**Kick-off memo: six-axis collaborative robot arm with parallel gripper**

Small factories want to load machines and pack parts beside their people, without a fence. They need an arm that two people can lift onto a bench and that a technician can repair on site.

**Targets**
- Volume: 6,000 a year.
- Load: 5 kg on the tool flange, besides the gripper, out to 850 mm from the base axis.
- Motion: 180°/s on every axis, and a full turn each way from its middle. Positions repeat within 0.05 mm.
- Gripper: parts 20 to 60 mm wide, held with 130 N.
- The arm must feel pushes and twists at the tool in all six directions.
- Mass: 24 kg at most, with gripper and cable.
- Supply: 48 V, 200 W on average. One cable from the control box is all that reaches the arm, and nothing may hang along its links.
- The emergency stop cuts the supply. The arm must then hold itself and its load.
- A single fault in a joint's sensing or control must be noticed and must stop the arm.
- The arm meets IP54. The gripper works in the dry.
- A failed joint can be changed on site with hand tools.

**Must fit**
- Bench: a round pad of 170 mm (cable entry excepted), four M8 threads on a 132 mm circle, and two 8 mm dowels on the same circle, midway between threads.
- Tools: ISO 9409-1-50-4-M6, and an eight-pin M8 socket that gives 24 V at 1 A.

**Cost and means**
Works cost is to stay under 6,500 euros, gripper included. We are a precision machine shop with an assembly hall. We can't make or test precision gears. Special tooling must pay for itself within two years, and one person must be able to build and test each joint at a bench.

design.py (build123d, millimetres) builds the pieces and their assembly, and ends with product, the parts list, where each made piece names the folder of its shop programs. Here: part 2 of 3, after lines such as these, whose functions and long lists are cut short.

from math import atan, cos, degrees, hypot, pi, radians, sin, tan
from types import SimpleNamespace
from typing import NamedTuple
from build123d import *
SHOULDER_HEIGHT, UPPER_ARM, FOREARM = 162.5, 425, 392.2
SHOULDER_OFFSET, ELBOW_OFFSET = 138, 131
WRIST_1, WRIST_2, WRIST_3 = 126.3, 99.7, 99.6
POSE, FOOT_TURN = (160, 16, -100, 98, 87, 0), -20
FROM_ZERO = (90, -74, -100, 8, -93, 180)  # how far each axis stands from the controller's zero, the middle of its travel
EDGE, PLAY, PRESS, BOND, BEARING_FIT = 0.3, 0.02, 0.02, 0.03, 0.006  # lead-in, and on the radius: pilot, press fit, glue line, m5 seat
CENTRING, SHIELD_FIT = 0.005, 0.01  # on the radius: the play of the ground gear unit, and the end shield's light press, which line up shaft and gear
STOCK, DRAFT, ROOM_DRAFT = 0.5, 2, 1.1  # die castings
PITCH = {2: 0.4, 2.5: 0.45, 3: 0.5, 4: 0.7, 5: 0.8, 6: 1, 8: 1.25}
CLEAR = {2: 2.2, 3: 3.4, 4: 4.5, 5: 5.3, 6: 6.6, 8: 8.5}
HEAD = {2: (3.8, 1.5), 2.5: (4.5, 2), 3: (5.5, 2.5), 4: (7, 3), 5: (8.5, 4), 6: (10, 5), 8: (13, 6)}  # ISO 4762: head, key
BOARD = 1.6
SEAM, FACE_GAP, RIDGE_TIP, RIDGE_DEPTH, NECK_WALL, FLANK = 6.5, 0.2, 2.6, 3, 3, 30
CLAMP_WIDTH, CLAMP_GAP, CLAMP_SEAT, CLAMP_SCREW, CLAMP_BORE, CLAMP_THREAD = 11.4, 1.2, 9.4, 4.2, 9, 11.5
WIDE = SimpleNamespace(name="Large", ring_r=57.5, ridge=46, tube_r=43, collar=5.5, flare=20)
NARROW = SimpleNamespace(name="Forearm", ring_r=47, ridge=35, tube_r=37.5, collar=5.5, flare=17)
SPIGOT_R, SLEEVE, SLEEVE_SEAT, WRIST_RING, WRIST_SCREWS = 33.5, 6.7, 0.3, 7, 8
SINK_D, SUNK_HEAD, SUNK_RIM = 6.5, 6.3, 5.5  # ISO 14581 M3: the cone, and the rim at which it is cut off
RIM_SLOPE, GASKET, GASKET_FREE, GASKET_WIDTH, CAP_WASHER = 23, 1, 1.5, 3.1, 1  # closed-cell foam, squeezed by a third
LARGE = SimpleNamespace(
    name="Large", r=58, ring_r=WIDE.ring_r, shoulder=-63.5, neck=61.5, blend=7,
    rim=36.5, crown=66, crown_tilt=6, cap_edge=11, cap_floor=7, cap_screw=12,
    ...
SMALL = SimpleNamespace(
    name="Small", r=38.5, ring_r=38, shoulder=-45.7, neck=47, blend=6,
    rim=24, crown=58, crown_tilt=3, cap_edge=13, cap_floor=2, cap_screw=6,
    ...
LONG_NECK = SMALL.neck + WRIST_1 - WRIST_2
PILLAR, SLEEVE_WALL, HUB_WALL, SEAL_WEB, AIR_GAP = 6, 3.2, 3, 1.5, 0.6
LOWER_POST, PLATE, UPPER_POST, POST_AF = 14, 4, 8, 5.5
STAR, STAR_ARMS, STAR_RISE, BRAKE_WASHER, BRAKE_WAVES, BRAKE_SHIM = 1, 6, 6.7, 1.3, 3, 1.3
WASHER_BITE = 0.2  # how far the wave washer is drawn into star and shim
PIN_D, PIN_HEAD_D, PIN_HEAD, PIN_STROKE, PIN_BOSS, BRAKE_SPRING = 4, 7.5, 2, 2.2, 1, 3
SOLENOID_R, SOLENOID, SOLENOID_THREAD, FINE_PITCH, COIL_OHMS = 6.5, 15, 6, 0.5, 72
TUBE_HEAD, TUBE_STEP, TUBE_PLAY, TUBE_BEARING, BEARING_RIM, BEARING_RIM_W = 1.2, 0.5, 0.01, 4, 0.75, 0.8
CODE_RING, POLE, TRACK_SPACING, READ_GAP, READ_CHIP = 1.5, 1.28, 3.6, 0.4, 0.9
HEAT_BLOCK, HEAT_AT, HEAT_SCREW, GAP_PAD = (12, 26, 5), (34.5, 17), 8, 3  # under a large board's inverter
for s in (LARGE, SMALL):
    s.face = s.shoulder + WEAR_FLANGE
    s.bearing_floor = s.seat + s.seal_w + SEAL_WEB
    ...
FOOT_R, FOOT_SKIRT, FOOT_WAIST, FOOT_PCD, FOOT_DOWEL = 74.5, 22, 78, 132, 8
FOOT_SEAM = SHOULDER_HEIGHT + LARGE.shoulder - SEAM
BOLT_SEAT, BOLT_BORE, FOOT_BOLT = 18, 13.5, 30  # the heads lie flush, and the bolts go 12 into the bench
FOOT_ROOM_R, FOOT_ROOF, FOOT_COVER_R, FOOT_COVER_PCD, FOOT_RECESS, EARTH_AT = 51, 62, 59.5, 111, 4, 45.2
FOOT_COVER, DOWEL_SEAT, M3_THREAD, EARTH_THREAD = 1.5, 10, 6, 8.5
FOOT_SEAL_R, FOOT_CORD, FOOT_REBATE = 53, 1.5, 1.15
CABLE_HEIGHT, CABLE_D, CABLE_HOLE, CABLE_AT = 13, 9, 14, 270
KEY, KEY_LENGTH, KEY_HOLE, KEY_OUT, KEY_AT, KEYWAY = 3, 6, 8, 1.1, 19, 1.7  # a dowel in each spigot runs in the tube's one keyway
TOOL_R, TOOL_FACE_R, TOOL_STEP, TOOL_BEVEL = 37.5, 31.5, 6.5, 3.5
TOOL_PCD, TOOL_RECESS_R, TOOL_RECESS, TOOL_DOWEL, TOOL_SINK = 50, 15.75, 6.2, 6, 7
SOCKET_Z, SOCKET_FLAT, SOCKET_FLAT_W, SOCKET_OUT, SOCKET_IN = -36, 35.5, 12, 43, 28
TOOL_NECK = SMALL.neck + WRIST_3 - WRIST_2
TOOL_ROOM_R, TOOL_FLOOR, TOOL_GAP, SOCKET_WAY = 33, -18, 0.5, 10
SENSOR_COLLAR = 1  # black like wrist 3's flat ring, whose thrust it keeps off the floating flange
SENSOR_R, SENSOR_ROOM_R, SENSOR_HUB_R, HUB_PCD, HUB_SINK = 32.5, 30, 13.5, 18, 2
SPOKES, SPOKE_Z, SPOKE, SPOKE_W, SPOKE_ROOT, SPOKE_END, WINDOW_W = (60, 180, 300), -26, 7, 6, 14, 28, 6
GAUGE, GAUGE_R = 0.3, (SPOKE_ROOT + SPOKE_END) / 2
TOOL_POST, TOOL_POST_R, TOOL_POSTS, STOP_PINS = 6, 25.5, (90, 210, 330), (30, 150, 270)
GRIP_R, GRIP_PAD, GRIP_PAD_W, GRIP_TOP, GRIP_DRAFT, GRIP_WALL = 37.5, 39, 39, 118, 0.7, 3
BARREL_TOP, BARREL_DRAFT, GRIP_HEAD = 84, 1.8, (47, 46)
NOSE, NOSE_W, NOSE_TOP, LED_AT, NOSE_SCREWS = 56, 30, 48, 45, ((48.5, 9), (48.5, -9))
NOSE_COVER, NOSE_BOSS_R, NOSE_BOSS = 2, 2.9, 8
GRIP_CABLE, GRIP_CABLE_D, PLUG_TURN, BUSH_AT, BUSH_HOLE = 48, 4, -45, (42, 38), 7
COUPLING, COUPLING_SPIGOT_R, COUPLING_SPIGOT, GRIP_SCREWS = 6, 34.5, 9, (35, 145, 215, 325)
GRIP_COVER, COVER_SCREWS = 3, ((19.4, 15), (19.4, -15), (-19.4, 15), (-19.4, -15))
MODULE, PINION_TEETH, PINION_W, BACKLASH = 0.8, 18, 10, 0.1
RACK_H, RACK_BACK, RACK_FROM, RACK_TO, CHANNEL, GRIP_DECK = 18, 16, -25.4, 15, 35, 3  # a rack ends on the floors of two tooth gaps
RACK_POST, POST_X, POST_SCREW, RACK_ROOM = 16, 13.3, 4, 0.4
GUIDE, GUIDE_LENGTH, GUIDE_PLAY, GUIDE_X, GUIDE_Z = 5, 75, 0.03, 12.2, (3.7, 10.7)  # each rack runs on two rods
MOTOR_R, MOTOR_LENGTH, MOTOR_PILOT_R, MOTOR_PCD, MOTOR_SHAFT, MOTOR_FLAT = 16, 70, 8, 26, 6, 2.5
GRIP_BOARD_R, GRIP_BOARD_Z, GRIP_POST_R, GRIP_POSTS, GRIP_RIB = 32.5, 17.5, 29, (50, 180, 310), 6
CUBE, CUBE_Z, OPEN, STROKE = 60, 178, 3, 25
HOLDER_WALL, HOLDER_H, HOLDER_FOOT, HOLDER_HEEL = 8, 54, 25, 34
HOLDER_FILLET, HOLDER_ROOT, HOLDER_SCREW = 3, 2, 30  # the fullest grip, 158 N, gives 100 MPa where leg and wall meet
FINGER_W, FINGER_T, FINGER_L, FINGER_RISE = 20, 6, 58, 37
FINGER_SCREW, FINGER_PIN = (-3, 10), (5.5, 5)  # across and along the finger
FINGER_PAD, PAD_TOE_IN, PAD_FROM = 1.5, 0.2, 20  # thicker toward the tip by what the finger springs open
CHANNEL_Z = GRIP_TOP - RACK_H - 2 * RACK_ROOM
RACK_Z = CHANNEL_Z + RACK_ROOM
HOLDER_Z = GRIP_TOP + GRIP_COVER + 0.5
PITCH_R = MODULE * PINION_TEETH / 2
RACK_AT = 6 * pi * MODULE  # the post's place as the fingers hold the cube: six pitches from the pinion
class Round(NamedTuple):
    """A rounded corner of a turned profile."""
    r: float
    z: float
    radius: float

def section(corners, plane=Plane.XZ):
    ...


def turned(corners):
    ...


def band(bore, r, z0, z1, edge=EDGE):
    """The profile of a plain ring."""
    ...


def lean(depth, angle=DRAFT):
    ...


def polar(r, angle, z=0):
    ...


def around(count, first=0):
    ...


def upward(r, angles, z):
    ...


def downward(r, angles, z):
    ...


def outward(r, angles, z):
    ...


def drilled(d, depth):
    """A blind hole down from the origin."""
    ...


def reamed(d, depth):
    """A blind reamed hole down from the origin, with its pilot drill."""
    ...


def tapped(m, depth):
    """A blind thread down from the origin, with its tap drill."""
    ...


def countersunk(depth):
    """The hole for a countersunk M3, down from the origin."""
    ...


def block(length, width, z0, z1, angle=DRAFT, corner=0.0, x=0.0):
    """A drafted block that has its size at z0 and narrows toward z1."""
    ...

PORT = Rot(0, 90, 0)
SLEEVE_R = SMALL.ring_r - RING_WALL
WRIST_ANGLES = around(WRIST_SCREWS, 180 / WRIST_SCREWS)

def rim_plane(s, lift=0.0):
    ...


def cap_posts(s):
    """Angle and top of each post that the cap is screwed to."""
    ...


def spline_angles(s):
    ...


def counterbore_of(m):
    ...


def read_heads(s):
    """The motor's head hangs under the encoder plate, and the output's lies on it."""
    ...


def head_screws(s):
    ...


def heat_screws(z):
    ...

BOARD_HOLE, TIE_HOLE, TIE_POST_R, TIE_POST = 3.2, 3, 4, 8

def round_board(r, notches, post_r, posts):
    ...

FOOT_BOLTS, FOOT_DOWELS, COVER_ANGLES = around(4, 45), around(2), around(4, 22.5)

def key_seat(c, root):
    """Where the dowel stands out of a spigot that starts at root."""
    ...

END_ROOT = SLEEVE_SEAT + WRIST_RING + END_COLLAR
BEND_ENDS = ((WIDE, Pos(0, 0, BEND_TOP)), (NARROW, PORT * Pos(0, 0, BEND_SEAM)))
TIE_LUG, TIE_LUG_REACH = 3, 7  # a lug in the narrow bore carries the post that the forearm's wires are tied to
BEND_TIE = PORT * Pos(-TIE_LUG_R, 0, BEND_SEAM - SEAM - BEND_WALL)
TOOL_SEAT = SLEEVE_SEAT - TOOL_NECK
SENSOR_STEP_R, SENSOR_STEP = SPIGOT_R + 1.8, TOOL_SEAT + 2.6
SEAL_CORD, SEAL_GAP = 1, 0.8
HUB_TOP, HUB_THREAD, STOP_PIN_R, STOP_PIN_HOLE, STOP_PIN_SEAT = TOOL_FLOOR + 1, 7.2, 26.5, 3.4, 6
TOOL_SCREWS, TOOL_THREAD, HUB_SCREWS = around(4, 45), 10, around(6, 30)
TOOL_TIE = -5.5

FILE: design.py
SOCKET_NUT, SOCKET_NUT_D, NUT_SLOT, NUT_SLOT_DEPTH = 1.8, 11, 1.2, 0.8


def tool_flange_profile():
    end, step = SENSOR_COLLAR + TOOL_GAP - TOOL_NECK, SENSOR_STEP + SEAL_GAP
    return [(0, -TOOL_RECESS), (TOOL_RECESS_R, -TOOL_RECESS), (TOOL_RECESS_R, 0, 0.6), (TOOL_FACE_R, 0, 1), (TOOL_FACE_R, -TOOL_STEP),
            (TOOL_R, -TOOL_STEP, TOOL_BEVEL), (TOOL_R, end, EDGE), (SENSOR_STEP_R + TOOL_GAP, end), (SENSOR_STEP_R + TOOL_GAP, step), (TOOL_ROOM_R, step),
            (TOOL_ROOM_R, TOOL_FLOOR), (SENSOR_HUB_R, TOOL_FLOOR), (SENSOR_HUB_R, HUB_TOP), (0, HUB_TOP)]


def make_tool_flange():
    with BuildPart() as part:
        revolve(section(tool_flange_profile()), Axis.Z)
        with Locations(upward(TOOL_PCD / 2, TOOL_SCREWS, 0)):
            add(tapped(6, TOOL_THREAD), mode=Mode.SUBTRACT)
        with Locations((TOOL_PCD / 2, 0)):
            add(reamed(TOOL_DOWEL, TOOL_RECESS), mode=Mode.SUBTRACT)
        with Locations(downward(TOOL_PCD / 2, [0, *TOOL_SCREWS], 0)):
            Cone(TOOL_SINK / 2, 0, TOOL_SINK / 2, align=(Align.CENTER, Align.CENTER, Align.MIN), mode=Mode.SUBTRACT)
        with Locations(downward(HUB_PCD / 2, HUB_SCREWS, HUB_TOP)):
            add(tapped(4, HUB_THREAD), mode=Mode.SUBTRACT)
        with Locations(downward(STOP_PIN_R, STOP_PINS, TOOL_FLOOR)):
            add(reamed(3, STOP_PIN_SEAT), mode=Mode.SUBTRACT)
        with Locations(outward(SOCKET_FLAT, [0], SOCKET_Z)):
            Box(SOCKET_FLAT_W, TOOL_R, 5, align=(Align.CENTER, Align.CENTER, Align.MIN), mode=Mode.SUBTRACT)
            Cylinder(4, 8, mode=Mode.SUBTRACT)  # M8 x 0.5
    return part.part


def sensor_profile():
    end, collar, top = -TOOL_NECK - SLEEVE, SENSOR_COLLAR - TOOL_NECK, SPOKE_Z + SPOKE
    return [(SPIGOT_R, end, EDGE), (SLEEVE_R, end), (SLEEVE_R, -TOOL_NECK), (SMALL.ring_r, -TOOL_NECK), (SMALL.ring_r, collar, EDGE), (SENSOR_STEP_R, collar),
            (SENSOR_STEP_R, SENSOR_STEP), (SPIGOT_R, SENSOR_STEP), (SPIGOT_R, SENSOR_STEP + SEAL_GAP / 2), (SENSOR_R, SENSOR_STEP + SEAL_GAP / 2),
            (SENSOR_R, top, 0.5), (SENSOR_HUB_R - PLAY, top), (SENSOR_HUB_R - PLAY, HUB_TOP, EDGE), (4, HUB_TOP), (4, SPOKE_Z), (SENSOR_ROOM_R, SPOKE_Z),
            (SENSOR_ROOM_R, TOOL_SEAT), (SPIGOT_R, TOOL_SEAT)]


def window_path():
    """The middle line of a window about +x: in beside one spoke, round the hub, and out beside the next."""
    side, r = (SPOKE_W + WINDOW_W) / 2, SPOKE_ROOT + WINDOW_W / 2
    end, corner = (Vector(x, side).rotate(Axis.Z, -60) for x in (SPOKE_END - WINDOW_W / 2, (r ** 2 - side ** 2) ** 0.5))
    return [(end.X, end.Y), (corner.X, corner.Y), (r, 0), (corner.X, -corner.Y), (end.X, -end.Y)]


def sensor_window():
    first, start, middle, end, last = window_path()
    with BuildSketch() as sketch:
        SlotArc(Edge.make_three_point_arc(start, middle, end), WINDOW_W)
        for a, b in ((first, start), (end, last)):
            SlotCenterPoint((Vector(a) + Vector(b)) / 2, b, WINDOW_W)
    return sketch.sketch


def make_sensor_body():
    """A cup whose hub hangs on three gauged spokes."""
    with BuildPart() as part:
        revolve(section(sensor_profile()), Axis.Z)
        for at in upward(0, SPOKES, SPOKE_Z):
            extrude(at * Rot(0, 0, 60) * sensor_window(), SPOKE, dir=(0, 0, 1), mode=Mode.SUBTRACT)
        with Locations(downward(HUB_PCD / 2, HUB_SCREWS, SPOKE_Z)):
            CounterBoreHole(CLEAR[4] / 2, counterbore_of(4) / 2, HUB_SINK)
        for r, angles, d in ((STOP_PIN_R, STOP_PINS, STOP_PIN_HOLE), (TOOL_POST_R, TOOL_POSTS, 3)):
            with Locations(upward(r, angles, SPOKE_Z)):
                Hole(d / 2)
        with Locations(outward(SLEEVE_R, WRIST_ANGLES, -TOOL_NECK - SLEEVE / 2)):
            add(countersunk(5), mode=Mode.SUBTRACT)
        with Locations(outward(SENSOR_R, [0], SOCKET_Z)):
            Cylinder(SOCKET_WAY / 2, 8, mode=Mode.SUBTRACT)
    return part.part


def make_tool_board():
    """It lies face down, so its angles run the other way."""
    notches = [(0, 20, 12), *[(angle, GAUGE_R - 2, 9) for angle in SPOKES]]
    with BuildPart() as part:
        add(round_board(SENSOR_ROOM_R - 0.5, notches, TOOL_POST_R, [-a for a in TOOL_POSTS]))
        with Locations((TOOL_TIE, 0)):
            Hole(TIE_HOLE / 2)
    return part.part


# ======== Gripper
GRIP_SCREW_Z = COUPLING + COUPLING_SPIGOT / 2
GRIP_ROOF = CHANNEL_Z - GRIP_DECK
MOTOR_SCREWS = around(4, 45)
BUSH = Pos(BUSH_AT[0], NOSE_W / 2 - lean(BUSH_AT[1] - COUPLING, 1.5), BUSH_AT[1]) * Rot(-90, 0, 0)


def guides(y, z):
    """The axes of one rack's rods, for a rack whose underside is at z."""
    return [Pos(GUIDE_X, y, z + rise) * Rot(-90, 0, 0) for rise in GUIDE_Z]


def guide_mouths(y):
    """The same for both racks, in the body."""
    return [Pos(x, 0) * at for x in (0, -2 * GUIDE_X) for at in guides(y, RACK_Z)]


def coupling_profile():
    top, pilot, spigot = COUPLING + COUPLING_SPIGOT, TOOL_RECESS_R - PLAY, COUPLING_SPIGOT_R - PLAY
    return [(10, -3), (pilot, -3, 0.5), (pilot, 0), (GRIP_R, 0, 1), (GRIP_R, COUPLING), (spigot, COUPLING), (spigot, top, 0.5),
            (spigot - 4, top), (spigot - 4, COUPLING), (10, COUPLING)]


def make_gripper_coupling():
    """Mates with ISO 9409-1-50-4-M6."""
    with BuildPart() as part:
        revolve(section(coupling_profile()), Axis.Z)
        for r, angles, d in ((TOOL_PCD / 2, TOOL_SCREWS, CLEAR[6]), (TOOL_PCD / 2, [0], TOOL_DOWEL)):
            with Locations(upward(r, angles, 0)):
                Hole(d / 2)
        with Locations(outward(COUPLING_SPIGOT_R, GRIP_SCREWS, GRIP_SCREW_Z)):
            Cylinder(1.5, 10, mode=Mode.SUBTRACT)
    return part.part


def gripper_outside():
    with BuildPart() as part:
        revolve(section([(0, COUPLING), (GRIP_R, COUPLING), Round(GRIP_R - lean(BARREL_TOP - COUPLING, BARREL_DRAFT), BARREL_TOP, 2), (0, BARREL_TOP)]), Axis.Z)
        add(block(*GRIP_HEAD, BARREL_TOP, GRIP_TOP, 1, 5))
        add(block(GRIP_PAD_W, 2 * GRIP_PAD, COUPLING, GRIP_TOP, GRIP_DRAFT, 4))
        add(block(NOSE, NOSE_W, COUPLING, NOSE_TOP, 1.5, 6, NOSE / 2))
        add(block(2 * RACK_BACK, 2 * (CHANNEL - EDGE), GRIP_TOP, CHANNEL_Z + STOCK, DRAFT, 3.5), mode=Mode.SUBTRACT)
    return part.part


def gripper_room():
    """With the three ribs that the board is screwed to."""
    r, ceiling, seat = COUPLING_SPIGOT_R - EDGE, BARREL_TOP - GRIP_WALL, GRIP_BOARD_Z + BOARD
    with BuildPart() as part:
        revolve(section([(0, COUPLING), (r, COUPLING), (r - lean(ceiling - COUPLING, BARREL_DRAFT), ceiling), (0, ceiling)]), Axis.Z)
        add(block(GRIP_PAD_W - 2 * GRIP_WALL, 2 * (GRIP_PAD - GRIP_WALL), COUPLING, GRIP_ROOF, ROOM_DRAFT, 9))
        add(block(GRIP_HEAD[0] - 2 * GRIP_WALL, GRIP_HEAD[1] / 2, ceiling, GRIP_ROOF, DRAFT, 3))
        add(block(NOSE - GRIP_WALL, NOSE_W - 2 * GRIP_WALL, COUPLING, NOSE_TOP - GRIP_WALL, 1.5, 3, (NOSE - GRIP_WALL) / 2))
        root = GRIP_RIB + 2 * lean(GRIP_ROOF - seat, ROOM_DRAFT)
        with Locations(upward(GRIP_POST_R + GRIP_RIB / 2, GRIP_POSTS, 0)):
            add(block(root + GRIP_RIB, root, GRIP_ROOF, seat, ROOM_DRAFT, root / 2 - 0.5), mode=Mode.SUBTRACT)
    return part.part


def nose_holes():
    """For the lamp, the cover's screws and the cable."""
    return [([Pos(LED_AT, 0, NOSE_TOP)], 3), ([Pos(x, y, NOSE_TOP) for x, y in NOSE_SCREWS], CLEAR[3]), ([BUSH], BUSH_HOLE)]


def make_gripper_body():
    with BuildPart() as part:
        add(gripper_outside())
        add(gripper_room(), mode=Mode.SUBTRACT)
        add(block(2 * (RACK_BACK + RACK_ROOM), 2 * CHANNEL, CHANNEL_Z, GRIP_TOP, 0, 3.2), mode=Mode.SUBTRACT)
        revolve(section(band(0, COUPLING_SPIGOT_R, COUPLING, COUPLING + COUPLING_SPIGOT + 0.5, 0)), Axis.Z, mode=Mode.SUBTRACT)
        Hole(MOTOR_PILOT_R)
        with Locations(upward(MOTOR_PCD / 2, MOTOR_SCREWS, CHANNEL_Z) + outward(GRIP_R, GRIP_SCREWS, GRIP_SCREW_Z)):
            add(countersunk(5), mode=Mode.SUBTRACT)
        with Locations([Pos(x, y, GRIP_TOP) for x, y in COVER_SCREWS] + downward(GRIP_POST_R, GRIP_POSTS, GRIP_BOARD_Z + BOARD)):
            add(tapped(3, M3_THREAD), mode=Mode.SUBTRACT)
        with Locations(guide_mouths(0)):
            Hole(GUIDE / 2)
        for places, d in nose_holes():
            with Locations(places):
                add(drilled(d, GRIP_WALL + 1), mode=Mode.SUBTRACT)
    return part.part


def make_gripper_board():
    return round_board(GRIP_BOARD_R, [], GRIP_POST_R, GRIP_POSTS)


def nose_cover_moulding():
    with BuildPart() as part:
        add(block(NOSE, NOSE_W, COUPLING, COUPLING - NOSE_COVER, 0, 6, NOSE / 2))
        Hole(GRIP_R + 0.2)
        with Locations(*[(x, y, COUPLING) for x, y in NOSE_SCREWS]):
            Cone(NOSE_BOSS_R, NOSE_BOSS_R - lean(NOSE_BOSS, 1.5), NOSE_BOSS, align=(Align.CENTER, Align.CENTER, Align.MIN))
    return part.part


def make_nose_cover():
    """Closes the back of the nose."""
    with BuildPart() as part:
        add(nose_cover_moulding())
        with Locations(*NOSE_SCREWS):
            Hole(1.5)
    return part.part


def cover_slots():
    """Middle and size of the two slots, whose ends stop the racks' posts."""
    middle = RACK_AT + OPEN - STROKE / 2
    return [(POST_X, middle), (-POST_X, -middle)], (2 * (RACK_BACK - POST_X) + 0.5, RACK_POST + STROKE + 0.3)


def cover_outline():
    shrink = lean(GRIP_TOP - COUPLING, GRIP_DRAFT)
    with BuildSketch() as sketch:
        RectangleRounded(*[size - 2 * lean(GRIP_TOP - BARREL_TOP, 1) for size in GRIP_HEAD], 4.5)
        RectangleRounded(GRIP_PAD_W - 2 * shrink, 2 * (GRIP_PAD - shrink), 3)
    return sketch.sketch


def make_gripper_cover():
    middles, size = cover_slots()
    with BuildPart() as part:
        extrude(cover_outline(), GRIP_COVER)
        with BuildSketch(), Locations(*middles):
            RectangleRounded(*size, 0.6)
        extrude(amount=GRIP_COVER, mode=Mode.SUBTRACT)
        with Locations(*[(x, y, GRIP_COVER) for x, y in COVER_SCREWS]):
            add(countersunk(5), mode=Mode.SUBTRACT)
    return part.part


def pinion_outline():
    base, root, tip = PITCH_R * cos(radians(20)), PITCH_R - 1.25 * MODULE, PITCH_R + MODULE

    def half_tooth(r):
        roll = (max(r / base, 1) ** 2 - 1) ** 0.5
        return degrees((pi * MODULE / 2 - BACKLASH) / (2 * PITCH_R) + tan(radians(20)) - radians(20) - roll + atan(roll))

    radii = [root, base, PITCH_R, PITCH_R + MODULE / 2, tip]
    with BuildSketch() as sketch:
        with BuildLine():
            for angle in around(PINION_TEETH):
                rise, fall = ([polar(r, angle + way * half_tooth(r)) for r in radii] for way in (-1, 1))
                Spline(*rise)
                Line(rise[-1], fall[-1])
                Spline(*fall)
                Line(fall[0], polar(root, angle + 360 / PINION_TEETH - half_tooth(root)))
        make_face()
    return sketch.sketch


def flatted_shaft(play=0.0):
    with BuildSketch() as sketch:
        Circle(MOTOR_SHAFT / 2 + play)
        with Locations((MOTOR_FLAT + play + 1, 0)):
            Rectangle(2, MOTOR_SHAFT, mode=Mode.SUBTRACT)
    return sketch.sketch


def make_pinion():
    with BuildPart() as part:
        extrude(pinion_outline(), PINION_W, dir=(0, 0, 1))
        extrude(flatted_shaft(BOND), PINION_W, mode=Mode.SUBTRACT)
    return part.part


def make_rack():
    """Origin under its post's middle, on the pinion's axis in x."""
    tip, root = PITCH_R - MODULE, PITCH_R + 1.25 * MODULE
    mouth, floor = ((pi * MODULE / 2 + BACKLASH) / 2 + lean(PITCH_R - x, 20) for x in (tip, root))
    with BuildPart() as part:
        extrude(section([(tip, RACK_FROM), (RACK_BACK, RACK_FROM), (RACK_BACK, RACK_TO), (tip, RACK_TO)], Plane.XY), RACK_H)
        for k in range(round(RACK_FROM / pi / MODULE), round(RACK_TO / pi / MODULE) + 1):
            y = k * pi * MODULE
            extrude(section([(tip, y - mouth), (root, y - floor), (root, y + floor), (tip, y + mouth)], Plane.XY), RACK_H, mode=Mode.SUBTRACT)
        add(block(2 * (RACK_BACK - POST_X), RACK_POST, RACK_H, HOLDER_Z - RACK_Z, 0, 0, POST_X))
        with Locations((POST_X, POST_SCREW, HOLDER_Z - RACK_Z), (POST_X, -POST_SCREW, HOLDER_Z - RACK_Z)):
            add(tapped(3, M3_THREAD), mode=Mode.SUBTRACT)
        with Locations(guides(0, 0)):
            Hole(GUIDE / 2)
    return part.part


HOLDER_LEG = (FINGER_W / 2 + 0.4, POST_X + 3.7)
HOLDER_FACE = CUBE / 2 + FINGER_PAD
FINGER_FACE = Plane((0, HOLDER_FACE, FINGER_RISE), x_dir=(1, 0, 0), z_dir=(0, -1, 0))


def holder_section():
    """An angle: a foot on the rack's post and a wall for the finger."""
    toe, face, back = RACK_AT - RACK_POST / 2, HOLDER_FACE, HOLDER_FACE - HOLDER_WALL
    return [(toe, 0), (face, 0), (face, HOLDER_H), (back, HOLDER_H), Round(back, HOLDER_FOOT, HOLDER_ROOT), (toe, HOLDER_FOOT)]


def make_finger_holder():
    """The foot is cut back to one leg, and the wall above its heel to the finger's width; both cuts end in a fillet."""
    (inner, outer), side, back = HOLDER_LEG, FINGER_W / 2, HOLDER_FACE - HOLDER_WALL
    beside_leg = [(-side, 0), (inner, 0), Round(inner, back, HOLDER_FILLET), (-side, back)]
    above_heel = [Round(side, HOLDER_HEEL, HOLDER_FILLET), (outer, HOLDER_HEEL), (outer, HOLDER_H), (side, HOLDER_H)]
    with BuildPart() as part:
        extrude(section(holder_section(), Plane.YZ.offset(-side)), outer + side, dir=(1, 0, 0))
        extrude(section(beside_leg, Plane.XY), HOLDER_H, mode=Mode.SUBTRACT)
        extrude(section(above_heel), HOLDER_FACE, dir=(0, 1, 0), mode=Mode.SUBTRACT)
        with Locations((POST_X, RACK_AT + POST_SCREW), (POST_X, RACK_AT - POST_SCREW)):
            Hole(CLEAR[3] / 2)
        for spot, d in ((FINGER_SCREW, 4), (FINGER_PIN, 3)):
            with Locations(FINGER_FACE.location * Pos(*spot)):
                Cylinder(d / 2, 2 * HOLDER_WALL, mode=Mode.SUBTRACT)
    return part.part


FINGER_SINK, FINGER_HEAD = 9.4, 9  # ISO 10642 M4


def make_finger():
    """Its inner face lies on z = 0."""
    with BuildPart() as part:
        Box(FINGER_W, FINGER_L, FINGER_T, align=(Align.CENTER, Align.MIN, Align.MAX))
        with Locations(Pos(*FINGER_SCREW, -FINGER_T) * Rot(180, 0, 0)):
            CounterSinkHole(CLEAR[4] / 2, FINGER_SINK / 2, counter_sink_angle=90)
        with Locations(FINGER_PIN):
            Hole(1.5)
    return part.part


def make_finger_pad():
    with BuildPart() as part:
        extrude(section([(PAD_FROM, 0), (FINGER_L - 1, 0), (FINGER_L - 1, FINGER_PAD + PAD_TOE_IN), (PAD_FROM, FINGER_PAD)], Plane.YZ), FINGER_W / 2 - 0.5, both=True)
    return part.part


def make_cube():
    with BuildPart() as part:
        Box(CUBE, CUBE, CUBE)
        chamfer(part.edges(), 1.5)
    return part.part


# ======== Bought parts
def with_socket(corners, across, top, depth):
    with BuildPart() as part:
        revolve(section(corners), Axis.Z)
        with BuildSketch(Plane.XY.offset(top)):
            RegularPolygon(across / 2, 6, major_radius=False)
        extrude(amount=-depth, mode=Mode.SUBTRACT)
    return part.part


def shank(m, length, top=0.0):
    return [(0, -length), (m / 2, -length, 0.12 * m), (m / 2, top)]


def make_cap_screw(m, length):
    head, key = HEAD[m]
    return with_socket([*shank(m, length), (head / 2, 0), (head / 2, m, 0.1 * m), (0, m)], key, m, 0.55 * m)


def make_button_screw(length):
    return with_socket([*shank(3, length), (2.85, 0), (2.85, 0.25), (2.6, 0.66), (1.2, 1.65), (0, 1.65)], 2, 1.65, 1)


def make_sunk_screw(m, length, head, rim):
    return with_socket([*shank(m, length, (m - head) / 2), (rim / 2, (rim - head) / 2), (rim / 2, 0), (0, 0)], 0.65 * m, 0, 0.35 * m)


def make_dowel(d, length):
    return turned(band(0, d / 2, 0, length))


STANDOFFS = {6: (6, 4.5), 8: (8, 6), 10: (6, 6), 13: (6, 6), 14: (8, 6)}  # by length: the stud, and the depth of the female thread


def make_standoff(length):
    stud, depth = STANDOFFS[length]
    with BuildPart() as part:
        with BuildSketch():
            RegularPolygon(POST_AF / 2, 6, major_radius=False, rotation=30)
        extrude(amount=length)
        revolve(section([*shank(3, stud), (0, 0)]), Axis.Z)
        revolve(section(band(0, 1.5, length - depth, length, 0)), Axis.Z, mode=Mode.SUBTRACT)
    return part.part


def make_flexspline(s):
    brim, web, cup, wall = s.race_r + 1, s.seat - 1, s.pitch_r - 0.05, 0.6
    with BuildPart() as part:
        revolve(section([(s.gear_r - CENTRING, s.seat - s.brim), (s.gear_r - CENTRING, s.seat, EDGE), (brim, s.seat), (brim, web), (cup - wall, web), (cup - wall, s.spline_z + 1),
                         (cup, s.spline_z + 1), (cup, web - wall), (brim, web - wall), (brim, s.seat - s.brim)]), Axis.Z)
        with PolarLocations(s.gear_pcd / 2, s.screws):
            Hole(CLEAR[s.m] / 2)
    return part.part


def make_circular_spline(s):
    with BuildPart() as part:
        revolve(section(band(s.pitch_r + 0.05, s.spline_r - CENTRING, s.spline_z, s.spline_z + s.spline)), Axis.Z)
        with Locations(upward(s.spline_pcd / 2, spline_angles(s), s.spline_z)):
            Hole(CLEAR[s.m] / 2)
    return part.part


def make_wave_generator(s):
    """The oval cam and its thin ball bearing, drawn round"""
    top, r = s.spline_z + s.spline, s.pitch_r - 0.7
    return turned([(s.nose_r, s.spline_z + 1), (r, s.spline_z + 1, EDGE), (r, top, EDGE), (s.shaft_r + 3, top), (s.shaft_r + 3, top + 2), (s.nose_r, top + 2, 0.2)])


def raceway(s, r):
    middle = s.race_z + s.rollers / 2
    return [(r, middle - s.race), (r + s.race, middle), (r, middle + s.race)]


def make_outer_race(s):
    r, top = s.race_r + 0.04, s.race_z + s.rollers
    with BuildPart() as part:
        revolve(section([(s.gear_r - CENTRING, top), (s.gear_r - CENTRING, s.race_z, EDGE), (r, s.race_z), *raceway(s, r), (r, top)]), Axis.Z)
        with Locations(upward(s.gear_pcd / 2, around(s.screws), top)):
            Hole(CLEAR[s.m] / 2)
    return part.part


def race_thread(s):
    return s.flange_screw - s.flange_grip - s.spline + 1.5


def make_inner_race(s):
    """With the row of crossed rollers, drawn as one ring"""
    bore, low, top = s.pitch_r + 0.8, s.race_z - 1, s.race_z + s.rollers - 1
    with BuildPart() as part:
        revolve(section([(bore, top), (bore, low), (s.race_r, low), *raceway(s, s.race_r), (s.race_r, top)]), Axis.Z)
        with Locations(upward(s.spline_pcd / 2, spline_angles(s), low)):
            Cylinder(s.m / 2, 2 * race_thread(s), mode=Mode.SUBTRACT)
    return part.part


def make_stator(s):
    """The stack with the ends of its eighteen coils."""
    inner, outer = s.gap_r + 0.5, s.stator_r - s.stator_rim - 0.3
    with BuildPart() as part:
        revolve(section(band(s.gap_r, s.stator_r - BOND, s.motor_z, s.motor_z + s.stack, 0)), Axis.Z)
        with Locations(upward((inner + outer) / 2, around(18, s.leads_at), s.motor_z + s.stack / 2)):
            Box(outer - inner, 0.31 * inner, s.stack + 2 * s.winding)
    return part.part


def make_rotor(s):
    return turned(band(s.rotor_bore, s.gap_r - AIR_GAP, s.motor_z, s.motor_z + s.stack))


def ball_track(r, width, ball=1.3):
    return [(r, width / 2 - ball), Round(r + 1.3 * ball, width / 2, 0.7 * ball), (r, width / 2 + ball)]


def make_inner_ring(s):
    """With the row of balls, drawn as one ring"""
    r = s.inner_ring_r
    return turned([(s.shaft_r, 0, EDGE), (r, 0), *ball_track(r, s.bearing_w), (r, s.bearing_w), (s.shaft_r, s.bearing_w, EDGE)])


def make_outer_ring(s):
    shield, land = s.inner_ring_r + 0.04, s.bearing_r - 1.9
    return turned([(shield, EDGE), (land, EDGE), (land, 0), (s.bearing_r, 0, EDGE), (s.bearing_r, s.bearing_w, EDGE), (land, s.bearing_w),
                   (land, s.bearing_w - EDGE), (shield, s.bearing_w - EDGE), *ball_track(shield, s.bearing_w)[::-1]])


def make_tube_inner_ring(s):
    """With the row of balls, drawn as one ring"""
    r = s.tube_r + 0.9
    return turned([(s.tube_r, 0, 0.2), (r, 0), *ball_track(r, TUBE_BEARING, 0.8), (r, TUBE_BEARING), (s.tube_r, TUBE_BEARING, 0.2)])


def make_tube_outer_ring(s):
    bore, r, under = s.tube_r + 0.94, s.tube_bearing_r, TUBE_BEARING - BEARING_RIM_W
    return turned([(bore, 0), (r, 0, EDGE), (r, under), (r + BEARING_RIM, under), (r + BEARING_RIM, TUBE_BEARING), (bore, TUBE_BEARING),
                   *ball_track(bore, TUBE_BEARING, 0.8)[::-1]])


def make_lip_seal(s, bore):
    w = s.seal_w
    return turned([(bore + 0.4, w), (bore, 1), (bore, 0.4), (bore + 1, 0.4), (bore + 1.2, w - 1), (s.seal_r - 1, w - 1), (s.seal_r - 1, 0), (s.seal_r, 0), (s.seal_r, w, EDGE)])

def make_wave_washer(bore, height, width=1.5, sheet=0.3, waves=3):
    wave = (height - sheet) / 2
    rims = [Edge.make_spline([polar(x, a, wave + wave * cos(radians(waves * a))) for a in around(12 * waves)], periodic=True) for x in (bore, bore + width)]
    with BuildPart() as part:
        extrude(Face.make_surface_from_curves(*rims), sheet, dir=(0, 0, 1))
    return part.part


def make_brake_washer(s):
    return make_wave_washer(s.star_bore + 0.1, BRAKE_WASHER + 2 * WASHER_BITE, s.friction_r - s.star_bore - 0.2, s.washer_sheet, BRAKE_WAVES)


def make_brake_shim(s):
    return turned(band(s.star_bore, s.friction_r, 0, BRAKE_SHIM, 0))


def make_snap_ring(s):
    """DIN 471: it thins from its back toward two lugs with holes for the pliers."""
    c = s.snap
    across = c.gap / 2 + c.hole
    holes = [(((c.groove_r + c.lug - c.hole) ** 2 - across ** 2) ** 0.5, y) for y in (across, -across)]
    with BuildPart() as part:
        with BuildSketch():
            Circle(c.groove_r + c.lug)
            Rectangle(2 * c.groove_r, c.gap + 4 * c.hole, align=(Align.MIN, Align.CENTER), mode=Mode.INTERSECT)
            with Locations((-0.2 * c.back, 0)):
                Circle(c.groove_r + 0.8 * c.back)
            Circle(c.groove_r, mode=Mode.SUBTRACT)
            Rectangle(2 * c.groove_r, c.gap, align=(Align.MIN, Align.CENTER), mode=Mode.SUBTRACT)
            with Locations(*holes):
                Circle(c.hole / 2, mode=Mode.SUBTRACT)
        extrude(amount=c.t)
    return part.part


def make_bearing_circlip(s):
    """A ring of even section: lugs would reach the shaft's shoulder."""
    with BuildPart() as part:
        revolve(section(band(s.circlip_r - s.circlip_w, s.circlip_r, 0, s.circlip, 0)), Axis.Z)
        with Locations((s.circlip_r, 0)):
            Box(s.circlip_r, 3 * s.circlip_w, 3 * s.circlip, mode=Mode.SUBTRACT)
    return part.part


def make_code_ring(s):
    return turned(band(s.code_bore, s.code_r, 0, CODE_RING, 0.2))


def make_wire_guide(s):
    """It is shut round the wires, and squeezed onto them by the drive board's hole, so that their twist ends here."""
    bore, r = s.bundle / 2, s.guide_r + 0.2
    return turned([(bore, -1.2, 0.5), (r - 0.5, -1.2), (r + 0.5, 0), (r, 0), (r, BOARD), (r + 0.7, BOARD), (r + 0.7, BOARD + 1), (bore + 1.5, BOARD + 2.5), (bore, BOARD + 2.5)])


def make_gap_pad():
    return block(*HEAT_BLOCK[:2], 0, GAP_PAD, 0)


def make_tie_post():
    return turned(band(1.25, TIE_POST_R, 0, TIE_POST, 0))


def make_sealing_washer():
    return turned(band(1.6, 3, 0, CAP_WASHER, 0))


def make_o_ring(bore, cord):
    with BuildPart() as part:
        Torus(bore + cord / 2, cord / 2)
    return part.part


PLUNGER_R, ROD_R, PLUNGER = 3, 1, 9
ROD = LOWER_POST + PLATE - PIN_BOSS - BRAKE_SPRING - PIN_HEAD


def make_solenoid():
    """Origin on the face that seats on the encoder plate."""
    nose, top = -PLATE - 0.5, 2 + PLUNGER + PIN_STROKE
    return turned([(ROD_R + 0.04, nose), (SOLENOID_THREAD / 2, nose), (SOLENOID_THREAD / 2, 0), (SOLENOID_R, 0), (SOLENOID_R, SOLENOID, 0.5), (0, SOLENOID),
                   (0, top), (PLUNGER_R + 0.04, top), (PLUNGER_R + 0.04, 2), (ROD_R + 0.04, 2)])


def make_plunger():
    return turned([(0, -ROD), (ROD_R, -ROD), (ROD_R, 2), (PLUNGER_R, 2), (PLUNGER_R, 2 + PLUNGER), (0, 2 + PLUNGER)])


def make_strain_relief():
    """Squeezed onto the cable by its hole, with a barb behind the foot's wall."""
    bore, r, barb = CABLE_D / 2, CABLE_HOLE / 2 + 0.3, FOOT_ROOM_R - FOOT_R - 0.8
    return turned([(bore, barb - 2.5), (r - 1, barb - 2.5), (r + 0.7, barb), (r, barb), (r, 0), (r + 1.7, 0), (r + 1.7, 3, 0.6), (r, 3), (bore + 1, 12), (bore, 12)])


def make_cable_bush():
    """Squeezed onto the gripper's cable by its hole, with a barb behind the nose's wall."""
    bore, r, barb = GRIP_CABLE_D / 2, BUSH_HOLE / 2 + 0.2, -GRIP_WALL - 0.1
    return turned([(bore, barb - 1.5), (r - 0.6, barb - 1.5), (r + 0.5, barb), (r, barb), (r, 0), (r + 1.3, 0), (r + 1.3, 1.5, 0.6), (bore, 1.5)])


def make_tool_socket():
    """Origin on the flange's flat. Its nut goes on first, from the rear, over the open leads. It is then screwed in until its key
    stands right, and locked by the nut; only then are the leads' crimped contacts pushed into their housing, inside the sensor."""
    return turned(band(0, 4, SOCKET_IN - SOCKET_FLAT, SOCKET_OUT - SOCKET_FLAT))


def make_socket_nut():
    with BuildPart() as part:
        revolve(section([(4, 0), (SOCKET_NUT_D / 2, 0), (SOCKET_NUT_D / 2, SOCKET_NUT, EDGE), (4, SOCKET_NUT)]), Axis.Z)
        with Locations((0, 0, SOCKET_NUT)):
            Box(NUT_SLOT, SOCKET_NUT_D + 1, 2 * NUT_SLOT_DEPTH, mode=Mode.SUBTRACT)
    return part.part


PLUG_TAIL = 15


def make_gripper_plug():
    """Its coupling nut turns; here it is one with the body"""
    axis = GRIP_CABLE - SOCKET_FLAT
    with BuildPart() as part:
        revolve(section([(4, 2), (5, 2), Round(5, axis + 5, 2), (0, axis + 5), (0, SOCKET_OUT - SOCKET_FLAT), (4, SOCKET_OUT - SOCKET_FLAT)]), Axis.Z)
        with Locations(Pos(0, 0, axis) * Rot(0, -90, 0)):
            Cone(4.2, 3, PLUG_TAIL, align=(Align.CENTER, Align.CENTER, Align.MIN))
    return part.part


def make_gauge():
    return block(6, 5, 0, GAUGE, 0)


def make_gear_motor():
    bore = MOTOR_SHAFT / 2 + 0.03
    with BuildPart() as part:
        revolve(section([(0, -MOTOR_LENGTH), (MOTOR_R, -MOTOR_LENGTH, 1), (MOTOR_R, 0, EDGE), (MOTOR_PILOT_R - PLAY, 0), (MOTOR_PILOT_R - PLAY, 2, EDGE),
                         (bore, 2), (bore, -10), (0, -10)]), Axis.Z)
        with Locations(upward(MOTOR_PCD / 2, MOTOR_SCREWS, 0)):
            Cylinder(1.5, 12, mode=Mode.SUBTRACT)
    return part.part


def make_motor_shaft():
    with BuildPart() as part:
        revolve(section(band(0, MOTOR_SHAFT / 2, -9.95, GRIP_DECK + 0.5, 0)), Axis.Z)
        extrude(flatted_shaft(), GRIP_DECK + 0.5 + PINION_W)
    return part.part


def make_led():
    return turned([(0, 0), (1.9, 0), (1.9, 1), (1.45, 1), Round(1.45, 5.3, 1.4), (0, 5.3)])


# ======== Where everything stands
def frames(q):
    """The frames of the three large joints, the forearm, the three wrist joints and the tool."""
    base = BENCH * Pos(0, 0, SHOULDER_HEIGHT) * Rot(0, 0, q[0])
    shoulder = base * Pos(SHOULDER_OFFSET, 0, 0) * PORT * Rot(0, 0, 180 + q[1])
    elbow = shoulder * Pos(UPPER_ARM, 0, 0) * Rot(0, 0, 180)
    forearm = elbow * Pos(0, 0, -ELBOW_OFFSET) * Rot(0, 0, 180 + q[2])
    wrist_1 = forearm * Pos(FOREARM, 0, 0) * Rot(0, 180, 0)
    wrist_2 = wrist_1 * Pos(0, 0, -WRIST_1) * Rot(0, 0, q[3]) * Rot(0, -90, 0)
    wrist_3 = wrist_2 * Pos(0, 0, -WRIST_2) * Rot(0, 0, q[4]) * Rot(0, -90, 0)
    tool = wrist_3 * Pos(0, 0, -WRIST_3) * Rot(0, 0, q[5]) * Rot(180, 0, 0)
    return base, shoulder, elbow, forearm, wrist_1, wrist_2, wrist_3, tool


BENCH = Pos(0, 0, FOOT_BOLT - BOLT_SEAT)  # the face that the foot is bolted to
BASE, SHOULDER, ELBOW, BEND, WRIST_A, WRIST_B, WRIST_C, TOOL = frames(POSE)
FOOT, FLIP = BENCH * Rot(0, 0, FOOT_TURN), Rot(180, 0, 0)
# name, size, frame, its output's angle, housing, the body that carries the housing, the body on its output
JOINTS = [SimpleNamespace(name=name, s=s, at=at, out=at * Rot(0, 0, turn), housing=housing, body=body, output=output, angle=angle)
          for (name, s, at, turn, housing, body, output), angle in zip([
              ("base", LARGE, BASE, FOOT_TURN - POSE[0], "Large housing", "shoulder link", "foot"),
              ("shoulder", LARGE, SHOULDER, 180 - POSE[1], "Large housing", "upper arm", "shoulder link"),
              ("elbow", LARGE, ELBOW, 180 + POSE[2], "Large housing", "upper arm", "forearm"),
              ("wrist 1", SMALL, WRIST_A, POSE[3], "Small housing", "forearm", "wrist link 1"),
              ("wrist 2", SMALL, WRIST_B, POSE[4], "Long neck housing", "wrist link 1", "wrist link 2"),
              ("wrist 3", SMALL, WRIST_C, POSE[5], "Small housing", "wrist link 2", "tool")], FROM_ZERO)]
# name, size, seam, body
CLAMPS = [("foot seam", WIDE, FOOT * Pos(0, 0, FOOT_SEAM), "foot"),
          ("shoulder seam", WIDE, BASE * PORT * Pos(0, 0, LARGE.neck + SEAM), "shoulder link"),
          ("lower tube seam", WIDE, SHOULDER * PORT * Pos(0, 0, LARGE.neck + SEAM), "upper arm"),
          ("upper tube seam", WIDE, ELBOW * PORT * Pos(0, 0, LARGE.neck + SEAM), "upper arm"),
          ("elbow seam", WIDE, BEND * BEND_ENDS[0][1], "forearm"),
          ("forearm seam", NARROW, BEND * BEND_ENDS[1][1], "forearm")]
SEAMS = {name: at for name, _, at, _ in CLAMPS}
# name, the sleeve's root, body
SLEEVES = [("wrist 1 seam", WRIST_A * PORT * Pos(0, 0, SMALL.neck), "forearm"),
           ("wrist 2 seam", WRIST_B * PORT * Pos(0, 0, LONG_NECK), "wrist link 1"),
           ("wrist 3 seam", WRIST_C * PORT * Pos(0, 0, SMALL.neck), "wrist link 2"),
           ("sensor seam", TOOL * FLIP * Pos(0, 0, TOOL_NECK), "tool")]
FINGERS = [("right finger", TOOL * Rot(0, 0, 0)), ("left finger", TOOL * Rot(0, 0, 180))]
SUNK = (SINK_D - SUNK_HEAD) / 2
FITTED = {}


def fit(piece, unit, body, frame, places=(Location(),)):
    """Notes copies of a piece: the unit that they belong to, the body that carries them, and their places."""
    fitted = FITTED.setdefault(piece, [])
    for at in places:
        fitted.append(SimpleNamespace(name=f"{piece}-{len(fitted) + 1}", unit=unit, body=body, at=frame * at))


def named(piece, unit=None):
    return [c.name for c in FITTED[piece] if unit in (None, c.unit)]


def of(joint, piece):
    """The joint's copies of a piece, of its own size where there are two."""
    return named(piece if piece in FITTED else f"{joint.s.name} {piece}", joint.name)


def copies(piece, shape):
    return [c.at * shape for c in FITTED[piece]]


def heights(*levels):
    return [Pos(0, 0, z) for z in levels]


def lay_out_joint(j):
    s, here = j.s, heights(0)
    bearings, tube_bearing = heights(s.lower_bearing, s.upper_bearing), heights(s.head_z - TUBE_BEARING)
    pin, cap_seats = Pos(*polar(s.pin_r, s.brake_at)), [Pos(*polar(s.pillar_r, a, z + s.cap_floor)) for a, z in cap_posts(s)]
    carried = {
        (j.body, "at"): {
            "stator": here, "flexspline": here, "outer race": here, "end shield": here, "wear ring": here, "cap": here,
            "gear seal": heights(s.seat), "bearing outer ring": bearings, "bearing spring": heights(s.bearing_floor), "bearing circlip": heights(s.circlip_z),
            "gear screw": downward(s.gear_pcd / 2, around(s.screws), s.race_z), "encoder plate": heights(s.plate_z), "tube bearing outer ring": tube_bearing,
            "drive board": heights(s.board_z), "wire guide": heights(s.board_z),
            "cap gasket": [rim_plane(s, (GASKET - GASKET_FREE) / 2).location], "cap screw": [at * Pos(0, 0, CAP_WASHER) for at in cap_seats]},
        (f"{j.name} rotor", "at"): {
            "input shaft": here, "rotor hub": here, "rotor": here, "wave generator": here, "brake hub": here, "bearing inner ring": bearings,
            "brake washer": heights(s.star_z - BRAKE_WASHER - WASHER_BITE), "brake shim": heights(s.shim_z), "snap ring": heights(s.snap_z),
            "code ring": heights(s.motor_code_z)},
        (f"{j.name} star", "at"): {"brake star": heights(s.star_z)},
        (j.output, "out"): {
            "circular spline": here, "inner race": here, "output flange": here, "cable tube": here, "tube bearing inner ring": tube_bearing, "encoder hub": here,
            "flange seal": [Pos(0, 0, s.spline_z) * FLIP], "code ring": [Pos(0, 0, s.output_code_z + CODE_RING) * FLIP],
            "flange screw": downward(s.spline_pcd / 2, spline_angles(s), s.spline_z - s.flange_grip)}}
    for (body, frame), pieces in carried.items():
        for piece, places in pieces.items():
            fit(f"{s.name} {piece}", j.name, body, getattr(j, frame), places)
    for piece, places in {
            j.housing: here, f"Standoff {LOWER_POST}": upward(s.pillar_r, s.pillars, s.shield_top), f"Standoff {UPPER_POST}": upward(s.pillar_r, s.pillars, s.head_z),
            "Read head": read_heads(s), "Read head screw": head_screws(s), "Sealing washer": cap_seats,
            "Tie post": upward(s.tie_r, [0], s.board_z + BOARD), "Tie post screw": downward(s.tie_r, [0], s.board_z),
            "Brake spring": [pin * Pos(0, 0, s.spring_z)], "Solenoid": [pin * Pos(0, 0, s.head_z)]}.items():
        fit(piece, j.name, j.body, j.at, places)
    if s is LARGE:
        fit("Heat block", j.name, j.body, j.at, heights(s.head_z))
        fit("Heat block screw", j.name, j.body, j.at, [at * FLIP for at in heat_screws(s.plate_z)])
        fit("Gap pad", j.name, j.body, j.at, [Pos(*HEAT_AT, s.head_z + HEAT_BLOCK[2])])
    for angle, length in zip(s.pillars, s.cap_posts):
        fit(f"Standoff {length}", f"{j.name} cap", j.body, j.at, upward(s.pillar_r, [angle], s.board_z + BOARD))
    fit("Brake pin", j.name, f"{j.name} pin", j.at * pin, heights(s.spring_z + BRAKE_SPRING))
    fit("Solenoid plunger", j.name, f"{j.name} plunger", j.at * pin, heights(s.head_z))


def lay_out_arm():
    fit("Foot", "foot", "foot", FOOT)
    fit("Foot bolt", "foot", "foot", FOOT, upward(FOOT_PCD / 2, FOOT_BOLTS, BOLT_SEAT))
    fit("Foot seal", "foot", "foot", FOOT, heights(FOOT_RECESS + FOOT_REBATE / 2))
    fit("Foot cover", "foot", "foot", FOOT, heights(FOOT_RECESS - FOOT_COVER))
    fit("Cover screw", "foot", "foot", FOOT, downward(FOOT_COVER_PCD / 2, COVER_ANGLES, FOOT_RECESS - FOOT_COVER))
    fit("Earth screw", "foot", "foot", FOOT, downward(EARTH_AT, [0], FOOT_ROOF - 0.8))
    fit("Strain relief", "foot", "foot", FOOT, outward(FOOT_R, [CABLE_AT], CABLE_HEIGHT))
    for name, c, seam, body in CLAMPS:
        halves = upward(0, around(2), 0)
        fit(f"{c.name} clamp half", name, body, seam, halves)
        fit("Clamp screw", name, body, seam, [half * Pos(c.ridge + CLAMP_SCREW, CLAMP_SEAT) * Rot(-90, 0, 0) for half in halves])
        fit(f"{c.name} flat ring", name, body, seam)
    for name, root, body in SLEEVES:
        fit("Countersunk screw", name, body, root, outward(SLEEVE_R - SUNK, WRIST_ANGLES, SLEEVE / 2))
        fit("Small flat ring", name, body, root, heights(WRIST_RING / 2))
    for seam in ("lower tube seam", "upper tube seam"):
        fit("Upper arm flare", "upper arm", "upper arm", SEAMS[seam])
    fit("Upper arm tube", "upper arm", "upper arm", SEAMS["lower tube seam"], heights(SEAM + WIDE.flare))
    fit("Elbow counterpart", "forearm", "forearm", BEND)
    fit("Tie post", "forearm", "forearm", BEND * BEND_TIE * Pos(0, 0, -TIE_POST))
    fit("Tie post screw", "forearm", "forearm", BEND * BEND_TIE * Pos(0, 0, TIE_LUG))
    fit("Forearm flare", "forearm", "forearm", SEAMS["forearm seam"])
    fit("Forearm tube", "forearm", "forearm", SEAMS["forearm seam"], heights(SEAM + NARROW.flare))
    fit("Forearm end", "forearm", "forearm", SLEEVES[0][1], upward(0, [180], -SLEEVE_SEAT))
    for piece, c, root in (("Upper arm flare", WIDE, SEAM + WIDE.flare), ("Forearm flare", NARROW, SEAM + NARROW.flare), ("Forearm end", NARROW, END_ROOT)):
        for end in FITTED[piece]:
            fit("Tube dowel", end.name, end.body, end.at * key_seat(c, root), heights(KEY_OUT - KEY_LENGTH))


def lay_out_tool():
    socket, board = outward(SOCKET_FLAT, [0], SOCKET_Z), Pos(0, 0, SPOKE_Z - TOOL_POST) * FLIP
    gauges = [spoke * side for spoke in upward(GAUGE_R, SPOKES, SPOKE_Z) for side in (FLIP, Pos(0, SPOKE_W / 2, SPOKE / 2) * Rot(-90, 0, 0))]
    for piece, places in {
            "Sensor body": heights(0), "Tool flange": heights(0), "Hub screw": downward(HUB_PCD / 2, HUB_SCREWS, SPOKE_Z + HUB_SINK),
            "Dowel": upward(STOP_PIN_R, STOP_PINS, TOOL_FLOOR - STOP_PIN_SEAT), "Strain gauge": gauges,
            "Standoff 6": downward(TOOL_POST_R, TOOL_POSTS, SPOKE_Z), "Tool board": [board],
            "Tie post": [board * Pos(TOOL_TIE, 0, BOARD)], "Tie post screw": [board * Pos(TOOL_TIE, 0) * FLIP], "Sensor seal": heights(SENSOR_STEP + SEAL_GAP / 2),
            "Board screw": downward(TOOL_POST_R, TOOL_POSTS, SPOKE_Z - TOOL_POST - BOARD), "Tool socket": socket, "Socket nut": socket}.items():
        fit(piece, "sensor", "tool", TOOL, places)
    for piece, places in {
            "Gripper coupling": heights(0), "Coupling screw": upward(TOOL_PCD / 2, TOOL_SCREWS, COUPLING), "Coupling dowel": upward(TOOL_PCD / 2, [0], -5),
            "Gripper board": heights(GRIP_BOARD_Z), "Cover screw": downward(GRIP_POST_R, GRIP_POSTS, GRIP_BOARD_Z),
            "Gripper body": heights(0), "Countersunk screw": outward(GRIP_R - SUNK, GRIP_SCREWS, GRIP_SCREW_Z), "Gripper motor": heights(GRIP_ROOF),
            "Guide rod": guide_mouths(-GUIDE_LENGTH / 2), "Gripper cover": heights(GRIP_TOP), "Nose cover": heights(0),
            "Nose screw": [Pos(x, y, NOSE_TOP) for x, y in NOSE_SCREWS], "Cable bush": [BUSH], "Status lamp": upward(LED_AT, [0], NOSE_TOP - GRIP_WALL - 1),
            "Gripper plug": [socket[0] * Rot(0, 0, PLUG_TURN)]}.items():
        fit(piece, "gripper", "tool", TOOL, places)
    fit("Countersunk screw", "gripper motor", "tool", TOOL, upward(MOTOR_PCD / 2, MOTOR_SCREWS, CHANNEL_Z - SUNK))
    fit("Countersunk screw", "gripper cover", "tool", TOOL, [Pos(x, y, GRIP_TOP + GRIP_COVER - SUNK) for x, y in COVER_SCREWS])
    fit("Gripper motor shaft", "gripper", "pinion", TOOL, heights(GRIP_ROOF))
    fit("Pinion", "gripper", "pinion", TOOL, heights(CHANNEL_Z + 0.5))
    for body, side in FINGERS:
        face = Pos(0, 0, HOLDER_Z) * FINGER_FACE.location
        for piece, places in {
                "Rack": [Pos(0, RACK_AT, RACK_Z)], "Finger holder": heights(HOLDER_Z), "Finger": [face], "Finger pad": [face],
                "Holder screw": [Pos(POST_X, RACK_AT + way * POST_SCREW, HOLDER_Z + HOLDER_FOOT) for way in (1, -1)],
                "Finger screw": [face * Pos(*FINGER_SCREW, (FINGER_SINK - FINGER_HEAD) / 2 - FINGER_T) * FLIP], "Dowel": [face * Pos(*FINGER_PIN, -FINGER_T)]}.items():
            fit(piece, body, body, side, places)
    fit("Cube", "cube", "tool", TOOL, heights(CUBE_Z + CUBE / 2))


for joint in JOINTS:
    lay_out_joint(joint)
lay_out_arm()
lay_out_tool()


# ======== The product's lists
def spot(frame, *local):
    return [round(v, 4) for v in (frame * Pos(*local)).position]


def way(frame, *local):
    return [round(v, 7) for v in (frame * Pos(*local)).position - frame.position]


GREY, BLUE, BRIGHT, BLACK = "#5a5b5f paint", "#8ebfdf plastic", "aluminium", "#1b1b1d paint"
ALLOY, DIE_CAST, SHEET = "aluminium 6061-T6", "aluminium A380", "aluminium 5052-H32"


def thread(male, d, start, end, pitch=None):
    return {"male": male, "d": d, "pitch": pitch or PITCH[d], "from": list(start), "to": list(end)}
